Hello,

We equip rehabilitation clinics and need a floor-standing overhead gait trainer. A patient in a harness walks under a closed overhead track, lap after lap, or straight along a middle lane between two handrails. The harness takes part of the weight and catches a fall. Two patients must be able to use it at once, one on each path. We plan on 60 machines a year.

Patients weigh up to 135 kg each and stand up to 1.85 m tall. Take a fall as three times body weight. They lean and stumble, so the pull can be 30 degrees from plumb. Under one patient the track may sink 15 mm at most, and following a walker should cost no more than 40 N. The lane needs 2 m of travel.

The rooms have 2.7 m ceilings that can carry nothing, and concrete floors that may be drilled. The machine must fit within 4.5 by 2.2 m. Two fitters put it up, so nothing lifted overhead may weigh more than 25 kg. Our van takes lengths up to 4.2 m.

The tops of the handrails should adjust from 760 to 920 mm in steps of no more than 60 mm. The gap between them should be about half a metre, adjustable by 100 mm in all, with 35 mm behind each rail for the hand. A patient may put their whole weight on the end of one rail.

The harness must fit waists from 0.8 to 1.1 m and thighs from 0.5 to 0.6 m, and its height must adjust by 400 mm. One therapist makes all these settings without tools. Everything is used indoors and wiped with disinfectant daily.

Regards

The designer's answer:

**What the patient does to the machine**

- At rest, one patient pulls 1,350 N; a fall pulls 4,050 N.
- At 30 degrees the side pull is 1,350 × tan 30° = 780 N.
- A handrail may carry 1,350 N on its end.

**Where the posts can stand**

| Question | Option | Outcome |
|---|---|---|
| Posts | Outside the walking path | Track centres are 1,840 mm apart. With 350 mm for a shoulder and 50 mm for a post on each side, the width is 2,640 mm. Too wide. |
| | Two portals inside the oval | Chosen. Patients walk round them, and the track overhangs. |
| Ends of the oval | Overhang freely | Bending alone gives 675 × 995² × 2,895/(3 × 70,000 × 730,000) = 12.6 mm. With twist and the arms' own sag I estimate over 15 mm. Too much. |
| | Hang also from the lane rail | Chosen. One rail does two jobs. |
| Rail section | Open channel | At 4 mm mean wall, J = 1,520 × 4²/3 = 8,100 mm⁴. Twists in the corners. |
| | Closed box between two slotted lanes | Chosen. The box alone gives about 190,000 mm⁴. |
| Following the walker | Motor | Needs supply, sensing and a stop circuit. |
| | Free trolley | Chosen. At 2% rolling drag it costs 27 N. |

Posts stand 760 mm apart and the portals 1,900 mm. Posts, arms and beams are 50 × 50 × 3 mm tube. With a patient directly under an arm's tip, the arm carries 1,350 N × 400 mm = 540 N m at the edge of its joint plates. That is 68 MPa. Sleeves inside the tubes take the bolts' clamping force.

**A rail that bends, twists and comes apart**

The rail is 100 × 62 mm with I = 730,000 mm⁴. A patient midway along a straight gives 1,350 × 1,900/4 = 641 N m, or 29 MPa and about 4 mm of sag. I estimate 9.5 mm at the ends of the oval.

The oval splits into two straights and two U-shaped ends, joined under the arms. Each end keeps 205 mm of straight rail before its 790 mm bend, so that flat plates and bars fit the joint. Eight M8 screws grip each rail between a plate above and two bars in its T-slots: 8 × 14 kN × 2 faces × 0.2 = 45 kN before slip. I estimate an 11 kN pull with a patient in a corner. The screw tips also enter holes in the T-slot floors, so the joint does not rely on friction alone.

**A trolley that stays down when the patient leans**

Two plates hang through the two slots with the swivel block between them. Four wheels run on the outer lips at 75 mm track. The side pull acts 57 mm below the guide rollers, so the wheels stay down to atan(37.5/57) = 33 degrees. The lane's trolley has longer plates, with its axles 94 mm apart, for a pull against the end stop. The oval has no stop, and its trolley keeps them at 50 mm, as wheels further apart scrub more in the bends. The rollers have 0.5 mm of play on each side. In the bend the slot moves 36²/(2 × 790) = 0.8 mm aside at a roller, which the trolley absorbs by shifting 0.4 mm inward.

A double-row ball bearing lets the patient turn. A wide-gate link joins the swivel eye to a padded steel spreader, which holds the straps 410 mm apart, clear of the head.

**A harness where webbing carries and padding spreads**

Each end of the spreader carries 675 N at rest and 2 kN in a fall. Its ring is proof-loaded to 4 kN; hooks and strap buckles to 2.5 kN. Back straps run down to the thigh straps; front straps clip to rings whose straps reach the waist strap. Buckles hold by friction, so each tail ends in a 6 mm fold that cannot pass the 3.5 mm opening.

The vest comes in three sizes. The middle belt is 0.88 m round, draws in 65 mm and lets out 160 mm. The small size is 100 mm shorter and the large 210 mm longer.

**Handrails set by one person**

A carriage slides on each post and a sprung pin enters one of eight holes at 50 mm pitch. A round cross bar slides in a guide for width, and a knob's cone point enters one of seven dimples. Because the bar is round, it turns while one end of the rail is a hole higher than the other.

The handrail is 40 × 5 mm tube. Weight on its end gives 1,350 N × 350 mm = 473 N m, about 160 MPa through the upright's hole. The nearer cross bar then carries 1,350 × 2,150/1,799 = 1,613 N.

**Pieces and processes for 60 machines**

| Pieces | Material | Process and what it asks |
|---|---|---|
| Posts, arms, beams | S355 | Sawn, jig-drilled, coated; one tube size |
| Joint plates, strips, saddles, spreader cores | S355 | Laser-cut; saddles folded |
| Rails | 6063-T6 | One extrusion; ends rolled soft with filler strips, then aged |
| Splice and hanger bars | S355 | Sawn from flat, tapped |
| Trolley plates, swivel blocks | S355 | Laser-cut or sawn; seats machined |
| Axles; wheels | C45; PA6 | Turned |
| Handrails, carriages, cross bars | Stainless 304 | Sawn or turned, welded, polished for wiping |
| Carriage liners | Acetal | Cut from sheet, bent hot |
| Straps, pads, covers | Fabric; foam inside the spreader | Cut and sewn |

Bearings, links, rings, hooks, buckles, knobs and index plungers are bought. There are no cables or hoses.

**Putting it up and getting back in**

1. Stand the posts and slide the carriages over their heads.
2. Bolt on beams and arms, plumb the frame, anchor it and pull-test the anchors.
3. Lift the lane rail with its trolley and buffers inside.
4. Slide the straights over the arm tips, then the ends onto the splice bars, with the second trolley in one of them. Bolt both ends to the lane rail.
5. Fit handrails and harnesses, and proof-load each carrier to 1.5 times its rating.

For service, a 36 mm port in each side of the straights and the lane rail lets the 35 mm wheels out. A trolley plate with its axles is 24.5 mm wide and does not pass the 18 mm slot, so changing one means taking a rail down.

**Check against the brief**

| Target | Verdict |
|---|---|
| Two patients of 135 kg | To be tested by proof load; I estimate 195 MPa in the middle saddle with one patient at an end of the oval. A second patient at the same end of the lane adds to that, so the test must load both. There is room for two: the trolleys stay 1,945 − 1,153 = 792 mm apart, against 2 × 350 mm for shoulders |
| Fall at three times weight | Missed at the ends of the oval: the middle saddle's foot would pass its 355 MPa yield and bend permanently. Both middle saddles must be thicker than 5 mm, with their bolts further out to clear the wider bends; the thickness has to be worked out for this fall with a second patient at the lane's end, as a stiffer saddle draws more load. Rings, hooks and strap buckles hold their 2 kN. The waist and thigh clasps are rated at only 2 kN; their share of a fall has to be worked out, as has the bending of the rail's lips under the wheels |
| 30 degree pull | Met: sideways the wheels stay down to 33 degrees. At the lane's end stop the buffer can press up to 76 mm above the pull. Axles 50 mm apart would let two wheels lift from atan(25/76) = 18 degrees; the lane's trolley has them 94 mm apart and stays down to atan(47/76) = 31.7 degrees. The guide rollers, at 390 N each and 2,340/2 = 1,170 N in a fall, are to be tested |
| Sag of 15 mm | To be tested; estimate 9.5 mm |
| Drag of 40 N | To be tested; estimate 27 N |
| Lane travel of 2 m | Met: 2.31 m |
| 4.5 × 2.2 m, 2.7 m ceiling | Met: 3.99 × 1.95 m, 2.36 m high |
| Patient 1.85 m tall | Met: 2.04 m under the spreader |
| 25 kg lift, 4.2 m length | Met: lane rail under 20 kg with its trolley, 3.78 m long |
| Handrail height | Met: tops at 685 to 1,035 mm, in 50 mm steps |
| Handrail gap | Met: 430 to 550 mm, 8 mm less between the cross bars' end caps |
| Hand room of 35 mm | Open: at the widest setting 40 mm to the posts but 35 mm to the carriages' liner tabs, with nothing left for welding tolerance. The dimple for that setting must go; the gap then still adjusts by 100 mm, from 430 to 530 mm |
| Weight on a rail's end | To be tested: a carriage sleeve 80 mm high would reach about 200 MPa at the corners of its rims, close to yield. Sleeve and liners are 120 mm high, for about 200 × 80/120 = 133 MPa |
| Waist and thigh | Met: 0.72 to 1.25 m over three sizes; 0.42 to 0.70 m |
| Harness height | Met: 520 mm |
| No tools | Met within one vest size: pins, knobs and buckles. Missed between sizes: two screwed links must be opened, with a spanner if they are tight. Self-locking karabiners of the same 25 kN rating must replace them; their fit in the spreader's eyes and in the straps' triangle rings is to be tried |
| Daily disinfectant | To be tested on webbing and padded cloth |

One more trade-off is lengthwise sway. Each beam end has a single bolt and works nearly as a hinge, so the feet resist a pull against the lane's end stop. With 195 N on each post at 2.2 m, the top moves about 17 mm. This keeps the joint simple but leaves the anchors essential. In a fall, with the second patient leaning the same way, each foot takes (3 + 1) × 195 N × 2.2 m = 1,716 N m. If the fall is outward under an arm's tip and the second patient is in the lane, the portal's other foot can lift with (4,050 N × 0.54 m + (2,340 + 780) N × 2.2 m − 1,350 N × 0.38 m)/0.76 m = 11.2 kN. A sideways fall bends and lifts the same foot, so the anchors must be sized for both together, and pull-tested in each clinic's floor.

The model below still lacks four changes: thicker middle saddles with their bolts further out, self-locking karabiners, cross bars without the dimple for the widest setting, and anchors sized for these loads. All must be settled before a machine is released.

design.py (build123d, millimetres) builds the pieces and their assembly, and ends with product, the parts list, where each made piece names the folder of its shop programs. Part 1 of 3:

FILE: design.py
"""Floor-standing gait trainer: an oval twin-lane rail and a middle lane on two portals, two hanging harnesses, and parallel bars."""
import math

from build123d import *


# ---- Frame
TUBE, TUBE_R = 50, 5
TUBE_WALL = 3
POST_X, POST_Y, HEIGHT = 380, 950, 2350
ARM_Z, BEAM_Z = HEIGHT - TUBE / 2, 2050
FOOT_W, FOOT_L, FOOT_T, FOOT_R = 150, 200, 10, 5
ANCHOR_HOLES = [(-55, 0), (55, 0), (0, -72), (0, 72)]
ANCHOR_STUD = 25
NUT_PLATE_T = 10
POST_L = HEIGHT - TUBE - NUT_PLATE_T - FOOT_T
PLATE_T, PLATE_R, PLATE_HOLE = 4, 3, 11
HEAD_BOLTS, HEAD_REACH = (80, 120), 140
HEAD_HOLES = [(side * at, 0) for side in (-1, 1) for at in HEAD_BOLTS] + [(0, -at) for at in HEAD_BOLTS]
BEAM_PLATE_W, BEAM_PLATE_H, TONGUE_W, TONGUE_L = 46, 144, 40, 80
BEAM_POST_BOLT, BEAM_END_BOLT = 50, 55
BEAM_HOLES = [(0, -BEAM_POST_BOLT), (0, BEAM_POST_BOLT), (BEAM_END_BOLT, 0)]
CRUSH_D, CRUSH_WALL, CRUSH_L, CRUSH_HOLE = 16, 2.5, 49.8, 16.5  # a sleeve takes 20 kN of its bolt's pull
RIVET_NUT_D, RIVET_NUT_HEAD, RIVET_NUT_L, RIVET_NUT_THREAD = 9, 12, 14, 8  # countersunk M6 as set
ARM_CAP_GRIP = 0.2  # its ribs are wider than the tube's bore
WASHER_T = 2
HEAD_WASHER_D, HEAD_WASHER_T = 25, 4  # DIN 7349 M10, to span the sleeve's hole

# ---- Rail: a closed box between two lanes, each with a slot below and a T-slot above
# Under 1350 N the oval's ends sink 9.5 mm, less than 1/200 of twice their overhang.
RAIL_W, RAIL_H, RAIL_R = 100, 62, 1
LANE_X, SLOT_W = 25, 18
SIDE_WALL, LIP_T, LANE_H, LANE_R = 3.5, 6, 38.5, 1
WEB_WALL, BOX_FLOOR, ROOF_T = 2.5, 5, 3
T_MOUTH, T_LIP, T_W, T_H = 8.4, 3.5, 17.4, 10  # for M8 screws and 16 x 8 bars
GROOVE_Z, GROOVE_W, EDGE_R = 56, 1.6, 0.5
OVAL_X, CORNER_R, CORNER_Y = 920, 790, 1155
CORNER_X, OVAL_Y = OVAL_X - CORNER_R, CORNER_Y + CORNER_R
RAIL_TAIL = CORNER_Y - POST_Y
ARM_L = 2 * OVAL_X + RAIL_W
RAIL_TOP = HEIGHT - TUBE - PLATE_T
RAIL_Z = RAIL_TOP - RAIL_H
NOSE_GAP = 3
LANE_RAIL_L = 2 * (OVAL_Y - NOSE_GAP) - RAIL_W  # it carries both noses of the oval
PORT_D, PORT_Y, PORT_Z = 36, -700, 25  # a wheel is unclipped and drawn out through it, with the trolley in the rail
STOP_Y, STOP_Z, STOP_D, STOP_HOLE, STOP_END, STOP_PLAY = 1250, 15, 10, 10.5, 3, 0.6
CLIP_D, CLIP_GROOVE, CLIP_T, CLIP_PLAY = 14, 7, 0.9, 0.05  # DIN 6799 7 on the stop pins
BUFFER_T, BUFFER_H, BUFFER_FRONT, BUFFER_BACK, BUFFER_GRIP = 12, 44, 25, 15, 0.2  # it stands in the slot, up to the lane's roof
# A patient at a nose twists the middle saddle with 250 N m: 195 MPa in its foot.
SADDLE_W, SADDLE_T, SADDLE_BEND, SADDLE_BOLT, SADDLE_REACH = 100, 5, 10, 57, 70
SADDLE_SCREW_HOLE, SADDLE_FLOAT = 6.6, 4  # a slot lets it follow the rolled rail along the arm
# A patient in a corner pulls 11 kN through the nearest splice. Eight screws at 14 kN grip each rail between plate and bars, with no paint in the grip, and slip at 45 kN.
# Each screw runs on through the floor of the T-slot, so the rail is pinned as well: with no preload left, the eight holes bear 40 kN and the joint opens 0.4 mm.
SPLICE_PITCH, SPLICE_ROWS, SPLICE_REACH, SPLICE_BAR_W, SPLICE_BAR_T = 25, 4, 145, 16, 8
SPLICE_SCREW_L, LOCK_HOLE = 25, 8.2  # its tip ends 0.5 mm short of the lane
RAIL_WASHER_BORE, RAIL_WASHER_D, RAIL_WASHER_T = 8.4, 23, 4  # DIN 6340 M8, hardened
T_FLOOR = RAIL_H - T_LIP - T_H
T_FLOOR_T = T_FLOOR - LIP_T - LANE_H
STRIP_L, STRIP_W, STRIP_T, STRIP_Z, STRIP_SCREWS = 120, 12, 2, 52, (20, 50)  # one on each side of a splice keeps the two rails flush
SMALL_SCREW, STRIP_SCREW_L, SMALL_HOLE, SMALL_WASHER_T = 4, 6, 4.5, 0.8  # ISO 7380 M4
SPLICE_BOLTS = [SADDLE_BOLT + row * SPLICE_PITCH for row in range(SPLICE_ROWS)]
RAIL_BOLT_HOLE, RAIL_BOLT_EDGE, HAMMER_BOLT_L = 9, 20, 25
RAIL_PLATE_SLOT = 24  # splice and packer plates are open between their rows of screws
SADDLE_HOLES = [(x, y) for y in (-SADDLE_BOLT, SADDLE_BOLT) for x in (-LANE_X, LANE_X)]
SPLICE_HOLES = [(x, end * y) for end in (-1, 1) for y in SPLICE_BOLTS[1:] for x in (-LANE_X, LANE_X)]
NOSE_T, NOSE_BOLT_X, NOSE_BOLT_Y, NOSE_R = 8, 95, (80, 160), 15
NOSE_HOLES = [(x, y) for x in (-NOSE_BOLT_X, NOSE_BOLT_X) for y in (-LANE_X, LANE_X)] + [(x, -y) for y in NOSE_BOLT_Y for x in (-LANE_X, LANE_X)]

# ---- Trolley: a plate hangs through each slot, with the swivel between them; heights from the underside of the rail
# Its wheels stand 75 mm apart and 57 mm of lever hang under its guide rollers, so all four stay down up to 33 degrees of side pull.
BODY_T, NECK_L, NECK_Z = 10, 50, -46
BODY_L, BODY_Z, BODY_NOSE, BODY_TOP_L, BODY_TOP, BODY_R = 100, 7, 22, 70, 42.5, 3  # the lane's roof lets it lift 2 mm
WHEEL_D, WHEEL_W, WHEEL_CROWN, WHEEL_LIP_D, WHEEL_PRESS = 35, 12, 0.1, 22, 0.08
SEAT_MOUTH, CIRCLIP_SLOT, CIRCLIP_T, WHEEL_GROOVE, CAGE_GROOVE = 2.5, 1.3, 1.2, 27.2, 31.4  # DIN 472 26 and 30
BEARING_BORE, BEARING_D, BEARING_W, BEARING_RING = 10, 26, 8, 15.1  # 6000-2RS
AXLE_Y, AXLE_Z = 25, LIP_T + WHEEL_D / 2
# A buffer can press 76 mm above the pull. The lane's trolley is longer by this at each end, so its wheels stay down up to 31 degrees there.
LANE_STRETCH = 22
AXLE_SEAT, AXLE_PRESS, AXLE_SLIP, COLLAR_D, COLLAR_L, AXLE_END = 12, 0.04, 0.01, 14, 3, 14.5  # it ends 2 mm from the lane's wall
AXLE_CLIP_GROOVE, AXLE_CLIP_SLOT, AXLE_CLIP_T = 9.6, 1.1, 1  # DIN 471 10: spread to 17 across, it goes on endwise through the 19 mm that the wheel's circlip leaves
ROLLER_Y, ROLLER_D, ROLLER_H, ROLLER_BORE, ROLLER_HUB, ROLLER_HUB_L = 36, 17, 6, 5, 8, 8
ROLLER_TAP, CAGE_TAP = (5, 10, 13), (6, 12, 15)  # thread, its depth, the hole's depth
CAGE_W, CAGE_H = 2 * LANE_X - BODY_T, 20
CAGE_SCREW_Y, CAGE_SCREW_HOLE, CAGE_HOLE, CAGE_PRESS = 18, 6.6, 25, 0.02
SWIVEL_D, SWIVEL_H, SWIVEL_RING, SEAL_RECESS = 30, 14, 16, 0.5  # 3200-2RS, two rows of balls for weight and side pull
STEM_D, STEM_L, STEM_THREAD, EYE_D, EYE_BORE, EYE_T = 10, 50, 26, 20, 10, 12  # DIN 444 B M10 x 50; the bearing sits on its plain shank
SPACER_BORE, SPACER_H = 10.5, 3
CASTLE_H, CASTLE_BODY, CASTLE_SLOT, CASTLE_FLATS = 12, 8, 2.8, 16  # DIN 935 M10
CASTLE_PIN_D, CASTLE_PIN_L, CASTLE_PIN_Z = 2.5, 18, 9.5
LEAD_IN = 0.5
CAGE_Z = NECK_Z + CAGE_H / 2
SWIVEL_TOP = NECK_Z + CAGE_H - SEAT_MOUTH
EYE_TOP = math.sqrt(EYE_D ** 2 - SPACER_BORE ** 2) / 2  # where the spacer seats on its round head
EYE_Z = SWIVEL_TOP - SWIVEL_H - SPACER_H - EYE_TOP

# ---- Spreader; heights from the floor
LINK_WIRE, LINK_L, LINK_R, LINK_NUT_FLATS, LINK_NUT_L = 7, 59, 11.5, 11, 22  # quick link 7, on the wire's centre line
SWIVEL_LINK_L, SWIVEL_LINK_GATE, LINK_NUT_LAP = 72, 15, 5  # the wide-gate pattern, whose gate passes the 12 mm swivel eye
SWING_X, SWING_Z = 205, 2037
CORE_T, CORE_L, CORE_Z, CORE_END_TOP, CORE_TOP, CORE_HUMP, CORE_R = 6, 470, 2048, 2092, 2114, 120, 5
LUG_R, LUG_HOLE, LUG_SINK = 14, 14, 16
CORE_WINDOW_D, CORE_WINDOW_X, CORE_WINDOW_Z = 22, (45, 90, 135), 2073
PAD_T, PAD_L, PAD_Z, PAD_TOP = 20, 480, 2062, 2096
COVER_T, COVER_L, COVER_Z, COVER_END_TOP, COVER_TOP, COVER_BEND, COVER_R = 4, 494, 2044, 2100, 2130, 12, 8
HUMP_FLAT, HUMP_FOOT, HUMP_R = 24, 145, 110
BINDING_W, BINDING_T, BINDING_JOINT = 8, 5, 1
GUSSET_T, GUSSET_HOLE = 4, (42, 36)
LUG_SLOT = (7, 33)
COVER_INSIDE = CORE_T + 2 * PAD_T


def link_seat(bore, land):
    """How far from a hole's middle a link's wire hangs, when its bend bears on both ends of the hole."""
    return bore / 2 + math.sqrt((LINK_R - LINK_WIRE / 2) ** 2 - (land / 2) ** 2) - LINK_R


LUG_SEAT = link_seat(LUG_HOLE, CORE_T - LUG_SINK + LUG_HOLE)
ROCK_Z = RAIL_Z + EYE_Z - link_seat(EYE_BORE, EYE_T - 2 * LEAD_IN) - SWIVEL_LINK_L

# ---- Harness; heights from the floor
# All straps are woven polyester webbing, 15 kN at 50 mm and 11 kN at 38 mm. A bar tack in bonded polyester thread Tex 135 holds 2 kN.
WEB_W, WEB_T, NARROW_WEB, SEAM_GAP, SEWN_L, LOOP_EYE = 50, 1.5, 38, 0.2, 100, 24
TACK_W, TACK_PITCH, TACK_EDGE, TACK_PROUD = 3, 18, 4, 0.15
YOKE_SEAM = 85  # the yoke is tacked into an eye this far down from the ring, so front and back strap each keep their own length
# Rings and hooks are rated harness fittings of hardened alloy steel. The rated patient puts 675 N on a triangle ring, and a fall three times that.
WIRE, WIRE_CORNER = 6, 4
DELTA_W, DELTA_H, DELTA_APEX, DELTA_BAR = 59, 55, 7, 11
DEE_W, DEE_SIDE, DEE_BAR, DEE_Z, MID_DEE_Z, TAB_L, RING_LAP = 47, 22, 12, 995, 945, 60, 90
CLIP_HOOK_L, CLIP_HOOK_WIRE, CLIP_HOOK_R, CLIP_HOOK_NECK = 70, 6, 9, 24
# Buckles: along the strap and outward from it. The middle bar stands outside the locking edge, so the loaded strand bends 64 degrees over the tail and nips it there.
BUCKLE_W, BUCKLE_L, FRAME_BAR, MIDDLE_BAR = 72, 58, (-15, 6), (20, 11)
LOCK_AT, LOCK_R, LOCK_ANGLE, LOCK_T, NIP_GAP = 23.5, 1.5, 22, 6, 0.05  # the opening of 3.5 mm stops a tail's fold of four plies, 6 mm solid
CLASP_W, CLASP_L, CLASP_BAR, CLASP_T, CLASP_NOTCH = 62, 40, -45, 11, 22
FRONT_BUCKLE, BACK_BUCKLE = 170, 270  # down the strap from the yoke's fork
STRAP_OUT, STRAP_IN = 200, 320  # until the back tail's fold, or the back panel, reaches its buckle
FRONT_TAIL, BACK_TAIL, TAIL_LIFT, TAIL_FOLD = 445, 310, 12, 45
FOLD_PLIES, FOLD_EASE, FOLD_EYE, FOLD_TACKS = 4, 6, 11, 3
# The belt is cut in three sizes, and M is drawn, 0.88 m round. It draws in 65 mm, until the clasp meets a ring strap, and lets out 160, after which its hook tape runs off the inner end.
# S closes on 0.72 to 0.94 m, M on 0.82 to 1.04 m and L on 1.03 to 1.25 m. The front rings so stay 58 to 83% of the way from spine to navel, ahead of the trunk's centre.
VEST_GRADES = {"S": -50, "L": 105}  # what belt, binding and waist strap gain in each flank, between back strap and front ring
# A cuff is drawn 0.53 m round. Its strap is sewn on at the back only, so it draws in to 0.42 m, and lets out to 0.70 m at the tail's fold.
HEM_W, HEM_T = 8, 4  # the bound edge of each pad, where the tape squeezes it
VEST_T, BELT_Z, BELT_TOP, WAIST_Z, FLAP_R = 5, 805, 1005, 855, 40
WAIST_CLASP_X, WAIST_FOLD_X, WAIST_TAIL = 0, 66, 360
BELT_BACK, BELT_HALF, BELT_BACK_R, BELT_SIDE_Y, BELT_SIDE_R, BELT_TURN = 74, 176, 50, -4, 55, 66
BELT_FACET, BELT_FRONT_R, BELT_LAP, TAB_AT = 80, 50, 52, 25
TAPE_W, TAPE_H = 90, 150
PANEL_BEND, PANEL_Y = 25, BELT_BACK + 1.5 * VEST_T
BACK_Z, BACK_TOP, BACK_FOLD, BACK_ANGLE = 935, 1188, 168, 62
BACK_OUTLINE = [(0, 1085, 12), (68, BACK_TOP, 45), (158, BACK_TOP, 38), (162, 1135, 5), (214, 1135, 30), (305, 1062, 25), (268, 1012, 25), (212, 1062, 25), (160, 1062, 6), (135, BACK_Z, 15)]
SEAT_Z, SEAT_TOP, SEAT_FOLD, SEAT_ANGLE = 625, 828, 150, 50
SEAT_OUTLINE = [(215, SEAT_TOP, 12), (250, 785, 10), (200, 765, 30), (144, 765, 5), (138, SEAT_Z, 20), (32, SEAT_Z, 25), (14, 802, 10)]
CUFF_W, CUFF_T, CUFF_R, CUFF_FLAT, CUFF_X, CUFF_Z, CUFF_TILT = 100, 5, 66, 64, 115, 662, 50
CUFF_CLASP_X, CUFF_WRAP, CUFF_TAIL = 5, 115, 70

# ---- Parallel bars
HOLE_D, HOLE_Z, HOLE_PITCH, HOLE_COUNT = 10.5, 615, 50, 8
HEIGHT_TRAVEL = HOLE_PITCH * (HOLE_COUNT - 1)
PIN_Z = HOLE_Z + HEIGHT_TRAVEL
SLEEVE, SLEEVE_WALL, SLEEVE_R, SLEEVE_Z, SLEEVE_H = 65, 5, 10, 872, 120
# Two half liners lie flat on the sleeve's bore over its whole height: 2.1 kN on a width of 40 mm at each end. Each lifts out along the post once its screw is undone.
LINER_T, LINER_GAP, LINER_TAB_W, LINER_TAB_L, LINER_SCREW_Z, LINER_SCREW_L = 2, 14, 20, 18, 110, 8
STOP_SCREW_HEAD, OVERRUN = 10, 2  # the stops lie past the last holes
STOP_SCREW_REACH = OVERRUN + STOP_SCREW_HEAD / 2
STOP_SCREW_Z = (SLEEVE_Z - HEIGHT_TRAVEL - STOP_SCREW_REACH, SLEEVE_Z + SLEEVE_H + STOP_SCREW_REACH)
HANDRAIL_D, HANDRAIL_X, HANDRAIL_Z = 40, 285, 1015
HANDRAIL_WALL, HANDRAIL_L = 5, 2500
STANCHION_D, SPIGOT_D, SPIGOT_HOLE, SPIGOT_LOW, SPIGOT_HIGH = 16, 11.9, 12, 20, 6
# Set widest, a handrail leaves this room for the hand at the posts. The clear width is 430 to 550 mm.
HAND_GAP, WIDTH_PITCH, WIDTH_STEPS = 40, 10, 6
WIDTH_OUT = POST_X - TUBE / 2 - HAND_GAP - HANDRAIL_D / 2 - HANDRAIL_X
WIDTH_IN = WIDTH_PITCH * WIDTH_STEPS - WIDTH_OUT
GUIDE_D, GUIDE_WALL, GUIDE_L, BAR_Z = 32, 3, 100, 950
# Set narrowest, with the patient on its end, a handrail turns the guide with 230 N m. The guide lies in a coped seat that spans the sleeve's face; both joints are welded all round, 3 mm.
# The guide then bears 110 MPa, seams and sleeve about 130, and the corners of the sleeve's rims 133; a sleeve 80 mm high would bear 200 there.
GUIDE_SEAT_L, GUIDE_SEAT_W, GUIDE_SEAT_T, GUIDE_SEAT_FLOOR = SLEEVE - 2 * SLEEVE_R, 35, 10, 2
GUIDE_X = HANDRAIL_X + WIDTH_OUT + (STANCHION_D + GUIDE_L) / 2
BAR_Y = POST_Y - SLEEVE / 2 - GUIDE_SEAT_FLOOR - GUIDE_D / 2
BAR_D, BAR_INNER, BAR_OUTER = 25, 265, GUIDE_X + GUIDE_L / 2 + WIDTH_IN
BAR_TAP, BAR_PLUG_HOLE, BAR_PLUG_DEPTH, BAR_PLUG_GRIP = (6, 13, 17), 8, 8, 0.16
DIMPLE_D, DIMPLE_PILOT, DIMPLE_DEPTH = 8, 3, 3  # the knob's point sits in one at each width
DIMPLES = [POST_X - HANDRAIL_X - WIDTH_OUT + step * WIDTH_PITCH for step in range(WIDTH_STEPS + 1)]
BAR_CAP_D, BAR_CAP_T, BAR_CAP_HOLE, BAR_CAP_SINK = 32, 8, 6.6, 13.6
BOSS_D, BOSS_L, BOSS_HOLE, BOSS_SEAT = 18, 15, 18.25, 13.2
KNOB_D, KNOB_HUB, KNOB_H, KNOB_STUD, KNOB_FREE = 50, 22, 32, 20, 2 * 360  # DIN 6336; two turns lift its point out of the dimple
KNOB_TIP = (BAR_D - DIMPLE_D + DIMPLE_PILOT) / 2
PLUNGER_THREAD, PLUNGER_PITCH, PLUNGER_PIN, PLUNGER_STROKE = 16, 1.5, 10, 12
PLUNGER_NOSE, PLUNGER_HEX, PLUNGER_SPARE = 26, 8, 1  # pulled, the pin stands this far inside the sleeve's wall
SOCKET_D, SOCKET_PILOT, SOCKET_HOLE = 28, 21.9, 22
SOCKET_L = PLUNGER_NOSE + PLUNGER_SPARE - SLEEVE_WALL
GLUE_GAP = 0.3  # on the end caps' diameter
STANCHION_L = HANDRAIL_Z - BAR_Z - (HANDRAIL_D + BAR_D) / 2

# ---- Where the two carriers stand
LANE_AT, LANE_YAW, OVAL_YAW = 355, 7, 157
CURVE_SET = 0.4  # the guide rollers hold a trolley this far toward the inside of a curve
PAYLOAD_KG = 135

S355, C45, STAINLESS = "structural steel S355", "steel C45", "stainless steel 304"
ALLOY, ACETAL, NYLON = "aluminium 6063-T6", "acetal (POM)", "PA6"
COARSE = {4: 0.7, 5: 0.8, 6: 1, 8: 1.25, 10: 1.5, 12: 1.75}
UP = (Align.CENTER, Align.CENTER, Align.MIN)
DOWN = (Align.CENTER, Align.CENTER, Align.MAX)
SIDES = (-1, 1)


# ======== Shared features

def heading(angle):
    return Vector(math.cos(math.radians(angle)), math.sin(math.radians(angle)))


def rounded_outline(corners):
    """A face through corners (x, y, radius)."""
    with BuildSketch() as outline:
        Polygon(*[corner[:2] for corner in corners], align=None)
        for x, y, radius in corners:
            if radius:
                fillet(outline.vertices().sort_by_distance((x, y, 0))[0], radius)
    return outline.sketch


def symmetric(half):
    """Corners of a whole outline from those right of its centre line."""
    return [*half, *[(-x, y, radius) for x, y, radius in reversed(half) if x]]


def inset(corners, by):
    """The corners of an outline that lies so far inside the given one."""
    points = [Vector(x, y) for x, y, _ in corners]
    hand = math.copysign(1, sum(a.cross(b).Z for a, b in zip(points, points[1:] + points[:1])))
    inside = []
    for k, (point, (_, _, radius)) in enumerate(zip(points, corners)):
        before, after = (Vector(0, 0, hand).cross(run).normalized() for run in (point - points[k - 1], points[(k + 1) % len(points)] - point))
        point += (before + after) * by / (1 + before.dot(after))
        inside.append((point.X, point.Y, max(radius - by * hand * math.copysign(1, before.cross(after).Z), by / 2)))
    return inside


def tube_section(width, height, wall, radius):
    with BuildSketch() as section:
        RectangleRounded(width, height, radius)
        RectangleRounded(width - 2 * wall, height - 2 * wall, radius - wall, mode=Mode.SUBTRACT)
    return section.sketch


def ring(bore, outside, height):
    with BuildPart() as part:
        Cylinder(outside / 2, height, align=UP)
        Hole(bore / 2)
    return part.part


def blind_hole(d, depth):
    """A drilled hole with its 118 degree point, down from the present locations."""
    Cylinder(d / 2, depth, align=DOWN, mode=Mode.SUBTRACT)
    with Locations((0, 0, -depth)):
        Cone(0, d / 2, d / 2 / math.tan(math.radians(59)), align=DOWN, mode=Mode.SUBTRACT)


def tapped_hole(d, thread_depth, hole_depth):
    Cylinder(d / 2, thread_depth, align=DOWN, mode=Mode.SUBTRACT)
    blind_hole(d - COARSE[d], hole_depth)


def rivet_nut_hole():
    """Countersunk, through one wall of the frame tube."""
    CounterSinkHole(RIVET_NUT_D / 2, RIVET_NUT_HEAD / 2, 2 * TUBE_WALL, 90)


def facing(at, normal):
    return Location(Plane(origin=at, z_dir=normal))


def course(stations):
    """The straights and turns of a band's centre line. A station (x, y, r) is a centre that it passes at radius r, anticlockwise if r is positive; its two ends have r = 0.
    Gives (start, end, direction) of each straight, and (radius, angle) of each turn between them."""
    straights = []
    for (x0, y0, r0), (x1, y1, r1) in zip(stations, stations[1:]):
        way = math.degrees(math.atan2(y1 - y0, x1 - x0) - math.asin((r1 - r0) / math.hypot(x1 - x0, y1 - y0)))
        straights.append((Vector(x0, y0) - heading(way + 90) * r0, Vector(x1, y1) - heading(way + 90) * r1, way))
    turns = [(abs(r), (b[2] - a[2]) % math.copysign(360, r)) for a, b, (_, _, r) in zip(straights, straights[1:], stations[1:])]
    return straights, turns


def course_edge(stations, aside=0):
    """The line that runs beside a course, so far to its left."""
    straights, turns = course(stations)
    with BuildLine() as edge:
        for start, end, way in straights:
            Line(start + heading(way + 90) * aside, end + heading(way + 90) * aside)
        for (x, y, r), (_, _, way), (_, angle) in zip(stations[1:], straights, turns):
            ThreePointArc(*[Vector(x, y) - heading(way + 90 + angle * share) * (r - aside) for share in (0, 0.5, 1)])
    return edge.line


def band_section(stations, thickness):
    """The edge view of a band of cloth or sheet along its course."""
    straights, _ = course(stations)
    with BuildSketch() as section:
        with BuildLine():
            add(course_edge(stations, thickness / 2))
            add(course_edge(stations, -thickness / 2))
            for tip, way in ((straights[0][0], straights[0][2]), (straights[-1][1], straights[-1][2])):
                Line(tip + heading(way + 90) * thickness / 2, tip - heading(way + 90) * thickness / 2)
        make_face()
    return section.sketch


def band(stations, thickness, width):
    section = band_section(stations, thickness)
    with BuildPart() as part:
        extrude(section, amount=width / 2, both=True)
    return part.part


def lapped_band(stations, thickness, width, within=0):
    """A padded band whose outer end, where its course starts, is a rounded flap; it stops so far within that end and both edges."""
    start, _, way = course(stations)[0][0]
    start += heading(way) * within
    strip = band([(start.X, start.Y, 0), *stations[1:]], thickness, width - 2 * within)
    with BuildPart() as part:
        add(strip)
        flap = part.faces().sort_by_distance(start)[0]
        fillet(flap.edges().sort_by(SortBy.LENGTH)[:2], FLAP_R - within)
    return part.part


def band_binding(stations, thickness, width):
    """Runs along both edges of a padded band, and round its flap."""
    whole, pad = lapped_band(stations, HEM_T, width), lapped_band(stations, thickness, width, HEM_W)
    with BuildPart() as binding:
        add(whole)
        add(pad, mode=Mode.SUBTRACT)
    return binding.part


def folded_panel(pattern, thickness, fold, radius, angle, lift=0):
    """A symmetric flat pattern whose two sides are rolled up, from fold outward."""
    allowance = math.radians(angle) * (radius + thickness / 2)
    pivot = Axis((fold, 0, lift + radius + thickness), (0, -1, 0))
    middle = split(split(pattern, Plane.YZ), Plane.YZ.offset(fold), Keep.BOTTOM).moved(Pos(0, 0, lift))
    wing = split(pattern, Plane.YZ.offset(fold + allowance)).moved(Pos(-allowance, 0, lift)).rotate(pivot, angle)
    with BuildPart() as panel:
        extrude(middle, amount=thickness, dir=(0, 0, 1))
        revolve(panel.faces().filter_by(Axis.X).group_by(Axis.X)[-1], pivot, angle)
        extrude(wing, amount=thickness, dir=Vector(0, 0, 1).rotate(Axis((0, 0, 0), pivot.direction), angle))
        mirror(about=Plane.YZ)
    return panel.part


def wire_ring(centres, wire, plane=Plane.XY):
    """A closed ring of round wire that runs anticlockwise round centres (x, y, r)."""
    straights, turns = course([*centres, *centres[:2]])
    with BuildPart() as loop:
        with BuildLine(mode=Mode.PRIVATE) as path:
            for (start, end, way), (x, y, r), (_, angle) in zip(straights, [*centres[1:], centres[0]], turns):
                Line(start, end)
                ThreePointArc(*[Vector(x, y) - heading(way + 90 + angle * share) * r for share in (0, 0.5, 1)])
        centre_line = plane * path.wire()
        with BuildSketch(Plane(origin=centre_line @ 0, z_dir=centre_line % 0, x_dir=plane.z_dir)):
            Circle(wire / 2)
        sweep(path=centre_line)
    return loop.part


# ======== Frame

def make_post():
    section = tube_section(TUBE, TUBE, TUBE_WALL, TUBE_R)
    with BuildPart() as post:
        extrude(section, amount=POST_L)
        with BuildSketch(Plane.XZ):
            with Locations([(0, ARM_Z - at - FOOT_T) for at in HEAD_BOLTS]):
                Circle(CRUSH_HOLE / 2)
            with Locations([(0, HOLE_Z + k * HOLE_PITCH - FOOT_T) for k in range(HOLE_COUNT)]):
                Circle(HOLE_D / 2)
        with BuildSketch(Plane.YZ):
            with Locations([(0, BEAM_Z + side * BEAM_POST_BOLT - FOOT_T) for side in SIDES]):
                Circle(CRUSH_HOLE / 2)
        extrude(amount=TUBE, both=True, mode=Mode.SUBTRACT)
        with Locations([facing((0, TUBE / 2, z - FOOT_T), (0, 1, 0)) for z in STOP_SCREW_Z]):
            rivet_nut_hole()  # for the carriage stops
    return post.part


def make_foot_plate():
    with BuildPart() as foot:
        with BuildSketch():
            RectangleRounded(FOOT_W, FOOT_L, FOOT_R)
            with Locations(ANCHOR_HOLES):
                Circle(PLATE_HOLE / 2, mode=Mode.SUBTRACT)
        extrude(amount=FOOT_T)
    return foot.part


def make_post_nut_plate():
    with BuildPart() as plate:
        with BuildSketch():
            RectangleRounded(TUBE, TUBE, TUBE_R)
        extrude(amount=NUT_PLATE_T)
        Hole(10 / 2)  # M10
    return plate.part


def make_cross_arm():
    section = Plane.YZ * tube_section(TUBE, TUBE, TUBE_WALL, TUBE_R)
    with BuildPart() as arm:
        extrude(section, amount=ARM_L / 2, both=True)
        with BuildSketch(Plane.XZ):
            with Locations([(side * POST_X + x, 0) for side in SIDES for x, z in HEAD_HOLES if not z]):
                Circle(CRUSH_HOLE / 2)
        with BuildSketch():
            with GridLocations(2 * POST_X, 0, 2, 1):
                Circle(CRUSH_HOLE / 2)
        extrude(amount=TUBE, both=True, mode=Mode.SUBTRACT)
        with Locations([(x, 0, TUBE / 2) for x in (-OVAL_X, 0, OVAL_X)]):
            rivet_nut_hole()  # for the saddles
    return arm.part


def make_beam():
    section = Plane.XZ * tube_section(TUBE, TUBE, TUBE_WALL, TUBE_R)
    with BuildPart() as beam:
        extrude(section, amount=POST_Y - TUBE / 2, both=True)
        with BuildSketch(Plane.YZ):
            with GridLocations(2 * (POST_Y - BEAM_END_BOLT), 0, 2, 1):
                Circle(CRUSH_HOLE / 2)
        extrude(amount=TUBE, both=True, mode=Mode.SUBTRACT)
    return beam.part


def make_head_plate():
    with BuildPart() as plate:
        with BuildSketch() as tee:
            Rectangle(2 * HEAD_REACH, TUBE)
            Rectangle(TUBE, HEAD_REACH, align=(Align.CENTER, Align.MAX))
            fillet(tee.vertices(), PLATE_R)
            with Locations(HEAD_HOLES):
                Circle(PLATE_HOLE / 2, mode=Mode.SUBTRACT)
        extrude(amount=PLATE_T)
    return plate.part


def make_beam_plate():
    with BuildPart() as plate:
        with BuildSketch() as tee:
            Rectangle(BEAM_PLATE_W, BEAM_PLATE_H)
            Rectangle(TONGUE_L, TONGUE_W, align=(Align.MIN, Align.CENTER))
            fillet(tee.vertices(), PLATE_R)
            with Locations(BEAM_HOLES):
                Circle(PLATE_HOLE / 2, mode=Mode.SUBTRACT)
        extrude(amount=PLATE_T)
    return plate.part


def make_crush_sleeve():
    with BuildPart() as sleeve:
        Cylinder(CRUSH_D / 2, CRUSH_L)
        Hole(CRUSH_D / 2 - CRUSH_WALL)
    return sleeve.part


# ======== Rails

def rail_section():
    box, slot, wall, roof = LANE_X - SLOT_W / 2, LANE_X + SLOT_W / 2, RAIL_W / 2 - SIDE_WALL, LIP_T + LANE_H
    cell, cell_z, cell_top = LANE_X + T_W / 2 + WEB_WALL, roof + WEB_WALL, RAIL_H - ROOF_T
    lane = rounded_outline([(box, -LIP_T, 0), (slot, -LIP_T, 0), (slot, LIP_T, EDGE_R), (wall, LIP_T, LANE_R), (wall, roof, LANE_R), (box, roof, LANE_R)])
    with BuildSketch() as hollows:
        add(lane)
        with Locations((LANE_X, RAIL_H - T_LIP - T_H / 2)):
            RectangleRounded(T_W, T_H, EDGE_R)
            Rectangle(T_MOUTH, RAIL_H, align=(Align.CENTER, Align.MIN))
        with Locations((cell, cell_z)):
            RectangleRounded(wall - cell, cell_top - cell_z, LANE_R, align=Align.MIN)
        with Locations((RAIL_W / 2, GROOVE_Z)):
            Circle(GROOVE_W / 2)
        mirror(about=Plane.YZ)
        with Locations((0, BOX_FLOOR)):
            RectangleRounded(2 * (box - WEB_WALL), cell_top - BOX_FLOOR, LANE_R, align=(Align.CENTER, Align.MIN))
    with BuildSketch() as section:
        RectangleRounded(RAIL_W, RAIL_H, RAIL_R, align=(Align.CENTER, Align.MIN))
        add(hollows.sketch, mode=Mode.SUBTRACT)
        fillet(section.vertices().filter_by(lambda v: abs(abs(abs(v.X) - LANE_X) - (SLOT_W if v.Y < EDGE_R else T_MOUTH) / 2) < 0.01), EDGE_R)
    return section.sketch


def wheel_ports():
    with Locations([facing((side * RAIL_W / 2, PORT_Y, PORT_Z), (side, 0, 0)) for side in SIDES]):
        Cylinder(PORT_D / 2, 2 * SIDE_WALL, align=DOWN, mode=Mode.SUBTRACT)


def lock_holes(places):
    """Through the floors of both T-slots, for the tips of the screws."""
    with Locations([(x + side * LANE_X, y, T_FLOOR) for x, y in places for side in SIDES]):
        Cylinder(LOCK_HOLE / 2, T_FLOOR_T, align=DOWN, mode=Mode.SUBTRACT)


def strip_holes(places):
    with Locations([facing((x + side * RAIL_W / 2, y, STRIP_Z), (side, 0, 0)) for x, y in places for side in SIDES]):
        Cylinder(SMALL_SCREW / 2, SIDE_WALL, align=DOWN, mode=Mode.SUBTRACT)  # M4


def from_straight_ends(reaches):
    return [(0, end * (POST_Y - y)) for end in SIDES for y in reaches]


def from_curve_ends(reaches):
    return [(side * OVAL_X, y) for side in SIDES for y in reaches]


LANE_LOCKS = from_straight_ends((-SADDLE_BOLT, SADDLE_BOLT))


def make_straight_rail():
    section = Plane.XZ * rail_section()
    with BuildPart() as rail:
        extrude(section, amount=POST_Y, both=True)
        wheel_ports()
        lock_holes(from_straight_ends(SPLICE_BOLTS))
        strip_holes(from_straight_ends(STRIP_SCREWS))
    return rail.part


def make_end_rail():
    section = Pos(-OVAL_X, 0) * (Plane.XZ * rail_section())
    with BuildPart() as rail:
        extrude(section, amount=RAIL_TAIL, dir=(0, 1, 0))
        revolve(rail.faces().filter_by(Axis.Y).sort_by(Axis.Y)[-1], Axis((-CORNER_X, RAIL_TAIL, 0), (0, 0, -1)), 90)
        extrude(rail.faces().filter_by(Axis.X).sort_by(Axis.X)[-1], amount=CORNER_X)
        mirror(about=Plane.YZ)
        lock_holes(from_curve_ends(SPLICE_BOLTS))
        strip_holes(from_curve_ends(STRIP_SCREWS))
    return rail.part


def make_lane_rail():
    section = Plane.XZ * rail_section()
    with BuildPart() as rail:
        extrude(section, amount=LANE_RAIL_L / 2, both=True)
        with BuildSketch(Plane.YZ):
            with Locations([(end * STOP_Y, STOP_Z) for end in SIDES]):
                Circle(STOP_HOLE / 2)
        extrude(amount=RAIL_W, both=True, mode=Mode.SUBTRACT)
        wheel_ports()
        lock_holes(LANE_LOCKS)
    return rail.part


def rail_plate(length, holes):
    with BuildPart() as plate:
        with BuildSketch():
            RectangleRounded(RAIL_W, length, PLATE_R)
            SlotOverall(length - 2 * RAIL_BOLT_EDGE, RAIL_PLATE_SLOT, rotation=90, mode=Mode.SUBTRACT)
            with Locations(holes):
                Circle(RAIL_BOLT_HOLE / 2, mode=Mode.SUBTRACT)
        extrude(amount=PLATE_T)
    return plate.part


def make_splice_plate():
    return rail_plate(2 * SPLICE_REACH, SADDLE_HOLES + SPLICE_HOLES)


def make_packer_plate():
    return rail_plate(2 * SADDLE_REACH, SADDLE_HOLES)


STRIP_HOLES = [(end * at, 0) for end in SIDES for at in STRIP_SCREWS]


def make_joint_strip():
    with BuildPart() as strip:
        with BuildSketch():
            RectangleRounded(STRIP_L, STRIP_W, PLATE_R)
            with Locations(STRIP_HOLES):
                Circle(SMALL_HOLE / 2, mode=Mode.SUBTRACT)
        extrude(amount=STRIP_T)
    return strip.part


def slot_bar(reach, bolts):
    """Lies in a T-slot, with its top against the lips."""
    with BuildPart() as bar:
        Box(SPLICE_BAR_W, 2 * reach, SPLICE_BAR_T, align=DOWN)
        with Locations([(0, end * y) for end in SIDES for y in bolts]):
            Hole(8 / 2)  # M8
    return bar.part


def make_splice_bar():
    return slot_bar(SPLICE_REACH, SPLICE_BOLTS)


def make_hanger_bar():
    return slot_bar(SADDLE_REACH, [SADDLE_BOLT])


def make_nose_plate():
    reach, stem, half = NOSE_BOLT_X + RAIL_BOLT_EDGE, NOSE_BOLT_Y[-1] + RAIL_BOLT_EDGE, RAIL_W / 2
    outline = rounded_outline(symmetric([(half, -stem, PLATE_R), (half, -half, NOSE_R), (reach, -half, PLATE_R), (reach, half, PLATE_R)]))
    with BuildPart() as plate:
        with BuildSketch():
            add(outline)
            with Locations(NOSE_HOLES):
                Circle(RAIL_BOLT_HOLE / 2, mode=Mode.SUBTRACT)
        extrude(amount=NOSE_T)
    return plate.part


def saddle_course():
    """Its crown is flat over the flat of the arm."""
    r, foot, crown, flat = SADDLE_BEND + SADDLE_T / 2, SADDLE_T / 2, TUBE + SADDLE_T / 2, TUBE / 2 - TUBE_R
    return [(-SADDLE_REACH, foot, 0), (-flat - 2 * r, foot + r, r), (-flat, crown - r, -r), (flat, crown - r, -r), (flat + 2 * r, foot + r, r), (SADDLE_REACH, foot, 0)]


def make_saddle():
    section = Plane.YZ * band_section(saddle_course(), SADDLE_T)
    with BuildPart() as saddle:
        extrude(section, amount=SADDLE_W / 2, both=True)
        with Locations(SADDLE_HOLES):
            Hole(RAIL_BOLT_HOLE / 2)
        with BuildSketch(Plane.XY.offset(TUBE)):
            SlotCenterToCenter(2 * SADDLE_FLOAT, SADDLE_SCREW_HOLE)
        extrude(amount=SADDLE_T, mode=Mode.SUBTRACT)
    return saddle.part


STOP_GROOVE = RAIL_W / 2 + STOP_PLAY
STOP_HALF = STOP_GROOVE + CLIP_T + CLIP_PLAY + STOP_END


def make_stop_pin():
    groove = ring(CLIP_GROOVE, 2 * STOP_D, CLIP_T + CLIP_PLAY)
    with BuildPart() as pin:
        Cylinder(STOP_D / 2, 2 * STOP_HALF)
        chamfer(pin.edges().filter_by(GeomType.CIRCLE), LEAD_IN)
        with Locations([facing((0, 0, end * STOP_GROOVE), (0, 0, end)) for end in SIDES]):
            add(groove, mode=Mode.SUBTRACT)
    return pin.part


def make_buffer():
    """Lies flat, with the stop pin at the origin and its face toward -x."""
    with BuildPart() as buffer:
        with BuildSketch():
            with Locations((-BUFFER_FRONT, -STOP_Z)):
                RectangleRounded(BUFFER_FRONT + BUFFER_BACK, BUFFER_H, PLATE_R, align=Align.MIN)
            Circle((STOP_D - BUFFER_GRIP) / 2, mode=Mode.SUBTRACT)
        extrude(amount=BUFFER_T)
    return buffer.part


# ======== Trolley

def trolley_outline(stretch):
    half = [(NECK_L / 2, NECK_Z), (NECK_L / 2, BODY_Z), (BODY_L / 2 + stretch, BODY_Z), (BODY_L / 2 + stretch, BODY_NOSE), (BODY_TOP_L / 2 + stretch, BODY_TOP)]
    return rounded_outline(symmetric([(y, z, BODY_R if z != BODY_Z else BODY_R / 2) for y, z in half]))


def trolley_plate(stretch):
    """Its wheels are on the +x side, its guide roller at the +y end."""
    outline = Plane.YZ * trolley_outline(stretch)
    with BuildPart() as body:
        extrude(outline, amount=BODY_T / 2, both=True)
        with Locations([facing((BODY_T / 2, end * (AXLE_Y + stretch), AXLE_Z), (1, 0, 0)) for end in SIDES]):
            CounterSinkHole(AXLE_SEAT / 2, AXLE_SEAT / 2 + LEAD_IN, counter_sink_angle=90)
        with Locations([facing((BODY_T / 2, end * CAGE_SCREW_Y, CAGE_Z), (1, 0, 0)) for end in SIDES]):
            Hole(CAGE_SCREW_HOLE / 2)
        with Locations(facing((0, ROLLER_Y, BODY_Z), (0, 0, -1))):
            tapped_hole(*ROLLER_TAP)
    return body.part


def make_trolley_body():
    return trolley_plate(0)


def make_lane_trolley_body():
    return trolley_plate(LANE_STRETCH)


AXLE_GROOVE = COLLAR_L + BEARING_W


def make_axle():
    """z = 0 is the face of the collar that stops on the trolley's plate."""
    groove = ring(AXLE_CLIP_GROOVE, 2 * BEARING_BORE, AXLE_CLIP_SLOT)
    with BuildPart() as axle:
        Cylinder((AXLE_SEAT + AXLE_PRESS) / 2, BODY_T, align=DOWN)
        Cylinder(COLLAR_D / 2, COLLAR_L, align=UP)
        Cylinder((BEARING_BORE - AXLE_SLIP) / 2, AXLE_END, align=UP)
        ends = axle.edges().filter_by(GeomType.CIRCLE).sort_by(Axis.Z)
        chamfer([ends[0], ends[-1]], LEAD_IN)
        with Locations((0, 0, AXLE_GROOVE)):
            add(groove, mode=Mode.SUBTRACT)
    return axle.part


WHEEL_SEAT = BEARING_D - WHEEL_PRESS


def make_wheel():
    """z = 0 is the bearing's face away from the trolley; it is held between a circlip and a lip."""
    rim, mouth, back, seat = WHEEL_D / 2 - WHEEL_CROWN, -SEAT_MOUTH, WHEEL_W - SEAT_MOUTH, WHEEL_SEAT / 2
    with BuildPart() as wheel:
        with BuildSketch(Plane.XZ):
            with BuildLine():
                ThreePointArc((rim, mouth), (WHEEL_D / 2, (mouth + back) / 2), (rim, back))
                Polyline((rim, back), (WHEEL_LIP_D / 2, back), (WHEEL_LIP_D / 2, BEARING_W), (seat, BEARING_W), (seat, mouth + LEAD_IN), (seat + LEAD_IN, mouth), (rim, mouth))
            make_face()
            Rectangle(WHEEL_GROOVE, CIRCLIP_SLOT, align=(Align.CENTER, Align.MAX), mode=Mode.SUBTRACT)
        revolve(axis=Axis.Z)
    return wheel.part


CAGE_SEAT = SWIVEL_D - CAGE_PRESS


def make_swivel_cage():
    """The bearing stands on a shoulder, under a circlip."""
    with BuildPart() as cage:
        Box(CAGE_W, NECK_L, CAGE_H)
        with Locations((0, 0, CAGE_H / 2)):
            CounterBoreHole(CAGE_HOLE / 2, CAGE_SEAT / 2, SEAT_MOUTH + SWIVEL_H)
        chamfer(cage.edges().filter_by(GeomType.CIRCLE).sort_by(Axis.Z)[-1], LEAD_IN)
        with Locations((0, 0, CAGE_H / 2 - SEAT_MOUTH)):
            Cylinder(CAGE_GROOVE / 2, CIRCLIP_SLOT, align=UP, mode=Mode.SUBTRACT)
        with Locations([facing((side * CAGE_W / 2, end * CAGE_SCREW_Y, 0), (side, 0, 0)) for side in SIDES for end in SIDES]):
            tapped_hole(*CAGE_TAP)
    return cage.part


# ======== Spreader; the core lies flat, with y up from the underside of the cover

CORE_EYES = [(0, ROCK_Z - LUG_SEAT - COVER_Z), (-SWING_X, SWING_Z + LUG_SEAT - COVER_Z), (SWING_X, SWING_Z + LUG_SEAT - COVER_Z)]


def core_pattern():
    low, shoulder, top = CORE_Z - COVER_Z, CORE_END_TOP - COVER_Z, CORE_TOP - COVER_Z
    bar = rounded_outline(symmetric([(CORE_L / 2, low, CORE_R), (CORE_L / 2, shoulder, CORE_R), (CORE_HUMP, shoulder, HUMP_R), (CORE_HUMP / 3, top, HUMP_R)]))
    with BuildSketch() as pattern:
        add(bar)
        for x, y in CORE_EYES:
            SlotCenterPoint((x, (y + shoulder - LUG_R) / 2), (x, y), 2 * LUG_R)
        fillet(pattern.vertices().filter_by(lambda v: any(abs(v.X - x) < LUG_R + 0.01 for x, _ in CORE_EYES) and min(abs(v.Y - low), abs(v.Y - top)) < 0.01), CORE_R / 2)
        with Locations([(side * x, CORE_WINDOW_Z - COVER_Z) for side in SIDES for x in CORE_WINDOW_X]):
            Circle(CORE_WINDOW_D / 2, mode=Mode.SUBTRACT)
    return pattern.sketch


def make_spreader_core():
    pattern = core_pattern()
    with BuildPart() as core:
        extrude(pattern, amount=CORE_T / 2, both=True)
        with Locations([facing((x, y, side * CORE_T / 2), (0, 0, side)) for x, y in CORE_EYES for side in SIDES]):
            CounterSinkHole(LUG_HOLE / 2, LUG_SINK / 2, counter_sink_angle=90)
    return core.part


def make_spreader_pad():
    with BuildPart() as pad:
        with BuildSketch():
            RectangleRounded(PAD_L, PAD_TOP - PAD_Z, PLATE_R)
        extrude(amount=PAD_T)
    return pad.part


def crest_course(drop, reach):
    """The hump along the top of the cover, so far below its edge."""
    low, top = COVER_END_TOP - COVER_Z, COVER_TOP - COVER_Z
    right = [(HUMP_FLAT, top - HUMP_R, drop - HUMP_R), (HUMP_FOOT, low + HUMP_R, HUMP_R + drop), (reach, low - drop, 0)]
    return [(-x, y, r) for x, y, r in reversed(right)] + right


COVER_FOLD = COVER_INSIDE / 2 - COVER_BEND
COVER_UNROLL = COVER_FOLD + math.pi / 2 * (COVER_BEND + COVER_T / 2) - COVER_BEND - COVER_T


def cover_outline(grow):
    """The unrolled cover, x across and y along it, grown all round."""
    reach = COVER_L / 2 + grow
    crest = course_edge(crest_course(-grow, reach)).moved(Location((COVER_UNROLL, 0, 0), -90))
    edge = COVER_UNROLL + COVER_END_TOP - COVER_Z + grow
    with BuildSketch() as outline:
        with BuildLine():
            add(crest)
            mirror(about=Plane.YZ)
            for end in SIDES:
                Line((-edge, end * reach), (edge, end * reach))
        make_face()
        fillet(outline.vertices().filter_by(lambda v: abs(v.Y) > reach - 0.01), COVER_R + grow)
    return outline.sketch


def cover_pattern():
    outline = cover_outline(0)
    with BuildSketch() as pattern:
        add(outline)
        with GridLocations(0, 2 * SWING_X, 1, 2):
            RectangleRounded(*LUG_SLOT, EDGE_R, mode=Mode.SUBTRACT)
    return pattern.sketch


def binding_pattern():
    outer, inner = cover_outline(BINDING_W), cover_outline(0)
    with BuildSketch() as pattern:
        add(outer)
        add(inner, mode=Mode.SUBTRACT)
        Rectangle(BINDING_JOINT, COVER_L, align=(Align.CENTER, Align.MAX), mode=Mode.SUBTRACT)  # where its two ends meet
    return pattern.sketch


BINDING_PROUD = (BINDING_T - COVER_T) / 2


def make_spreader_cover():
    return folded_panel(cover_pattern(), COVER_T, COVER_FOLD, COVER_BEND, 90)


def make_cover_binding():
    return folded_panel(binding_pattern(), BINDING_T, COVER_FOLD, COVER_BEND - BINDING_PROUD, 90)


def gusset_course():
    return crest_course(GUSSET_T / 2, COVER_L / 2 - COVER_R)


def make_cover_gusset():
    strip = band(gusset_course(), GUSSET_T, COVER_INSIDE)
    with BuildPart() as gusset:
        add(strip)
        with BuildSketch(Plane.XZ):
            RectangleRounded(*GUSSET_HOLE, COVER_R)
        extrude(amount=-2 * (COVER_TOP - COVER_Z), mode=Mode.SUBTRACT)
    return gusset.part


# ======== Vest

ROUND_BAR = (WIRE + WEB_T) / 2 + 0.05  # webbing's centre line round a bar
LAP = WEB_T + SEAM_GAP
ON_PAD, BELT_PLY = (VEST_T + WEB_T) / 2, VEST_T + WEB_T
FACET_OUT, FACET_ALONG = heading(-BELT_TURN), heading(-BELT_TURN - 90)
BELT_BACK_CENTRE = Vector(BELT_HALF - BELT_BACK_R, BELT_BACK - BELT_BACK_R)
BELT_SIDE_CENTRE = Vector(BELT_HALF - BELT_SIDE_R, BELT_SIDE_Y)
FACET_START = BELT_SIDE_CENTRE + FACET_OUT * BELT_SIDE_R
BELT_FRONT_CENTRE = FACET_START + FACET_ALONG * BELT_FACET - FACET_OUT * BELT_FRONT_R
BELT_FRONT = BELT_FRONT_CENTRE.Y - BELT_FRONT_R
DEE_OFF = ON_PAD + ROUND_BAR
DEE_AT = FACET_START + FACET_ALONG * TAB_AT + FACET_OUT * DEE_OFF
DEE_TOP = DEE_Z + DEE_SIDE + DEE_W / 2
LEG_STRAP_Y = BELT_BACK + ON_PAD + WEB_T
SEAT_Y = LEG_STRAP_Y + WEB_T / 2 + VEST_T


def round_the_hip(grow, front_grow=0, front=BELT_FRONT_CENTRE):
    """The belt's three corners on the right, from the front."""
    return [(front.X, front.Y, BELT_FRONT_R + grow + front_grow), (BELT_SIDE_CENTRE.X, BELT_SIDE_Y, BELT_SIDE_R + grow + front_grow), (BELT_BACK_CENTRE.X, BELT_BACK_CENTRE.Y, BELT_BACK_R + grow)]


def on_the_left(corners):
    return [(-x, y, r) for x, y, r in reversed(corners)]

def belt_course():
    """The inner end runs on inside the belt to the right hip"""
    tucked = BELT_FRONT_CENTRE + FACET_ALONG * (BELT_PLY / FACET_ALONG.Y)
    return [(-BELT_LAP, BELT_FRONT, 0), *round_the_hip(0), *on_the_left(round_the_hip(0, front=tucked)), *round_the_hip(-BELT_PLY)[:2], (BELT_HALF - BELT_PLY, BELT_SIDE_Y + VEST_T, 0)]


def make_vest_belt():
    """Faced with loop velour, which the hook tape under its flap grips."""
    return lapped_band(belt_course(), VEST_T, BELT_TOP - BELT_Z, HEM_W)


def make_belt_binding():
    return band_binding(belt_course(), VEST_T, BELT_TOP - BELT_Z)


def make_hook_tape():
    with BuildPart() as tape:
        with BuildSketch():
            RectangleRounded(TAPE_W, TAPE_H, COVER_R)
        extrude(amount=WEB_T)
    return tape.part


BACK_CORNERS = [(x, z - BACK_Z, r) for x, z, r in reversed(symmetric(BACK_OUTLINE))]
SEAT_CORNERS = [(x, z - SEAT_TOP, r) for x, z, r in reversed(symmetric(SEAT_OUTLINE))]
HEM_STEP = (VEST_T - HEM_T) / 2


def panel_pattern(corners):
    return rounded_outline(inset(corners, HEM_W))


def hem_pattern(corners):
    """Round a panel, from the middle of the edge that lies on the belt."""
    outer, inner = rounded_outline(corners), panel_pattern(corners)
    with BuildSketch() as pattern:
        add(outer)
        add(inner, mode=Mode.SUBTRACT)
        Rectangle(BINDING_JOINT, 3 * HEM_W, mode=Mode.SUBTRACT)  # where its two ends meet
    return pattern.sketch


def make_back_panel():
    return folded_panel(panel_pattern(BACK_CORNERS), VEST_T, BACK_FOLD, PANEL_BEND, BACK_ANGLE)


def make_back_binding():
    return folded_panel(hem_pattern(BACK_CORNERS), HEM_T, BACK_FOLD, PANEL_BEND + HEM_STEP, BACK_ANGLE)


def make_seat_panel():
    return folded_panel(panel_pattern(SEAT_CORNERS), VEST_T, SEAT_FOLD, PANEL_BEND, SEAT_ANGLE)


def make_seat_binding():
    return folded_panel(hem_pattern(SEAT_CORNERS), HEM_T, SEAT_FOLD, PANEL_BEND + HEM_STEP, SEAT_ANGLE)


def cuff_course():
    half, step = CUFF_FLAT / 2, (CUFF_T + SEAM_GAP) / 2
    return [(half, -CUFF_R, 0), (-half, 0, -CUFF_R), (half, step, step - CUFF_R), (-half, 0, 2 * step - CUFF_R), (0, CUFF_R - 2 * step, 0)]


def make_thigh_cuff():
    return lapped_band(cuff_course(), CUFF_T, CUFF_W, HEM_W)


def make_cuff_binding():
    return band_binding(cuff_course(), CUFF_T, CUFF_W)


# ======== Straps; for those that hang, x is fore and aft and y is up, from the spreader's end eye
# The weight goes from webbing to webbing: cuff strap, back strap, yoke; and waist strap, ring strap, front strap, yoke. The pads only spread it.

LEAN = math.degrees(math.atan2(SWING_X - DEE_AT.X, SWING_Z - DEE_TOP))
DELTA_TOP = -LINK_L + (LINK_WIRE + WIRE) / 2
RING_BAR = Vector(0, DELTA_TOP - DELTA_H)
FORK = RING_BAR - Vector(0, YOKE_SEAM)
SEWN_Y = PANEL_Y + WEB_T / 2
CUFF_STRAP_R = CUFF_R + ON_PAD
ROUND_EDGE, TAIL_LEVEL = LOCK_R + WEB_T / 2, WEB_T + NIP_GAP
LOCK_LEVEL = TAIL_LEVEL + ROUND_EDGE
FOLD_R = 1.5 * WEB_T + 0.05
FOLD_SHIFT = math.pi * FOLD_R / math.sqrt(2)  # a mitre fold carries the webbing this far along and down


def below_eye(z):
    return (z - SWING_Z) / math.cos(math.radians(LEAN))


FRONT_REACH = Vector(DEE_AT.Y, below_eye(DEE_TOP)) - FORK
BACK_REACH = Vector(SEWN_Y, below_eye(BACK_TOP + 10)) - FORK
CLIP_HOOK_AT = FRONT_REACH.length + (WIRE + CLIP_HOOK_WIRE) / 2 + 0.05 - CLIP_HOOK_L
# A leg is an origin, the way along the strap, and the hand of its outer face.
FRONT_LEG, BACK_LEG = (FORK, FRONT_REACH.normalized(), -1), (FORK, BACK_REACH.normalized(), 1)
WAIST_LEG = (Vector(WAIST_CLASP_X, BELT_FRONT - ON_PAD - WEB_T - ROUND_BAR), Vector(1, 0), -1)
CUFF_LEG = (Vector(CUFF_CLASP_X, -CUFF_STRAP_R - ROUND_BAR), Vector(1, 0), -1)


def on_leg(leg, at, stations):
    """Stations (along, outward, r) laid on a leg from at."""
    origin, way, hand = leg
    outward = Vector(-way.Y, way.X) * hand
    points = [(origin + way * (at + u) + outward * n, r * hand) for u, n, r in stations]
    return [(point.X, point.Y, r) for point, r in points]


def leg_place(leg, at):
    origin, way, hand = leg
    return Location(Plane(origin=origin + way * at, x_dir=way, z_dir=(0, 0, hand)))


def backward(stations):
    return [(x, y, -r) for x, y, r in reversed(stations)]


def sewn_loop(stations, length):
    """A course whose last station is a bar goes on round it, and back along itself."""
    (x, y, r), way, ease = stations[-1], course(stations[-2:])[0][0][2], 10
    side = abs(r)
    return stations + on_leg((Vector(x, y), heading(way), -r / side), 0, [(-6, ease - side, -ease), (-LOOP_EYE, side - LAP - ease, ease), (-length, side - LAP, 0)])


def stop_fold(stations, leg, at, level):
    """A tail that runs along a leg is doubled, and doubled again: four plies, which cannot pass the locking edge."""
    outer, ease_level = FOLD_R + LAP, (FOLD_PLIES - 1) * LAP + FOLD_EASE
    fold = [(0, outer, outer), (-FOLD_EYE, ease_level, -FOLD_EASE), (FOLD_EYE - TAIL_FOLD, ease_level, -FOLD_EASE), (-TAIL_FOLD, 2 * LAP + FOLD_R, FOLD_R),
            (-FOLD_EYE, ease_level, FOLD_EASE + LAP), (0, outer, -FOLD_R), (-TAIL_FOLD, LAP, 0)]
    return stations + on_leg(leg, at, [(u, level + n, r) for u, n, r in fold])


def through_buckle(leg, at):
    """Over the tail at the locking edge, round the middle bar, and out under that edge."""
    return on_leg(leg, at, [(LOCK_AT, LOCK_LEVEL, -LOCK_LEVEL), (*MIDDLE_BAR, -ROUND_BAR), (LOCK_AT, LOCK_LEVEL, ROUND_EDGE)])


def hanging_tail(leg, at, length):
    ease, level = 100, TAIL_LEVEL + TAIL_LIFT
    lifted = on_leg(leg, at, [(BUCKLE_L + 5, TAIL_LEVEL + ease, ease), (length / 2 + BUCKLE_L, level - ease, -ease)])
    return stop_fold(through_buckle(leg, at) + lifted, leg, at + length, level)


def yoke_course():
    """From the front buckle up the seam, round the ring's bar, and down the seam to the back buckle."""
    ease = 10
    seam = [(LAP / 2 + ease, y, ease) for y in (RING_BAR.Y - LOOP_EYE, FORK.Y)]
    eye = [*on_the_left(seam), (RING_BAR.X, RING_BAR.Y, -ROUND_BAR), *seam]
    front, back = (on_leg(leg, at, [(0, 0, ROUND_BAR)]) for leg, at in ((FRONT_LEG, FRONT_BUCKLE), (BACK_LEG, BACK_BUCKLE)))
    return sewn_loop(backward(sewn_loop(backward(eye) + front, SEWN_L)) + back, SEWN_L)


def front_strap_course():
    laced = hanging_tail(FRONT_LEG, FRONT_BUCKLE, FRONT_TAIL)
    return backward(sewn_loop(backward(laced) + on_leg(FRONT_LEG, CLIP_HOOK_AT, [(0, 0, ROUND_BAR)]), SEWN_L))


def back_strap_course():
    """From the cuff up the inside of the leg flap, over the waist strap, and up the back panel."""
    ease = 20
    step = [(LEG_STRAP_Y + ease, below_eye(BACK_Z - 1.5 * ease), -ease), (SEWN_Y - ease, below_eye(BACK_Z - VEST_T), ease)]
    return [(LEG_STRAP_Y, below_eye(SEAT_Z + VEST_T), 0), *step, (SEWN_Y - ease, FORK.Y + BACK_REACH.Y, ease), *hanging_tail(BACK_LEG, BACK_BUCKLE, BACK_TAIL)]


def clasped(leg, lap_end, corners):
    """Sewn round a clasp's bar, clockwise round the corners, and through the clasp's ladder lock."""
    x, y, r = corners[0]
    return [(lap_end.X, lap_end.Y, 0), (x, y, LAP - r), *on_leg(leg, CLASP_BAR, [(0, 0, -ROUND_BAR)]), *corners, *through_buckle(leg, 0)]


def waist_strap_course():
    """As far as the mitre fold that turns its tail down."""
    hip = round_the_hip(ON_PAD, WEB_T)  # in front it lies on the ring straps
    lap_end = FACET_START + FACET_ALONG * TAB_AT / 2 + FACET_OUT * (ON_PAD + WEB_T + LAP)
    laced = clasped(WAIST_LEG, Vector(-lap_end.X, lap_end.Y), backward(hip + on_the_left(hip)))
    return laced + on_leg(WAIST_LEG, 0, [(WAIST_FOLD_X - WAIST_CLASP_X, TAIL_LEVEL, 0)])


def waist_tail_course(start=0):
    """Down from the mitre fold, with y away from the body."""
    return stop_fold([(start, 0, 0)], (Vector(0, 0), Vector(1, 0), 1), WAIST_TAIL, 0)


def cuff_strap_course():
    half, r = CUFF_FLAT / 2, CUFF_STRAP_R
    laced = clasped(CUFF_LEG, Vector(-half - r - LAP, WEB_T), [(-half, 0, -r), (half, 0, -r)])
    tail_r = r + ROUND_BAR + TAIL_LEVEL
    tail = (Vector(half, 0) + heading(CUFF_WRAP - 90) * tail_r, heading(CUFF_WRAP), -1)
    return stop_fold(laced + [(half, 0, tail_r)], tail, CUFF_TAIL, 0)


def ring_course(length, lap):
    """Lies on the belt, with the ring's bar at the origin."""
    return sewn_loop([(-length, -ROUND_BAR, 0), (0, 0, ROUND_BAR)], lap)
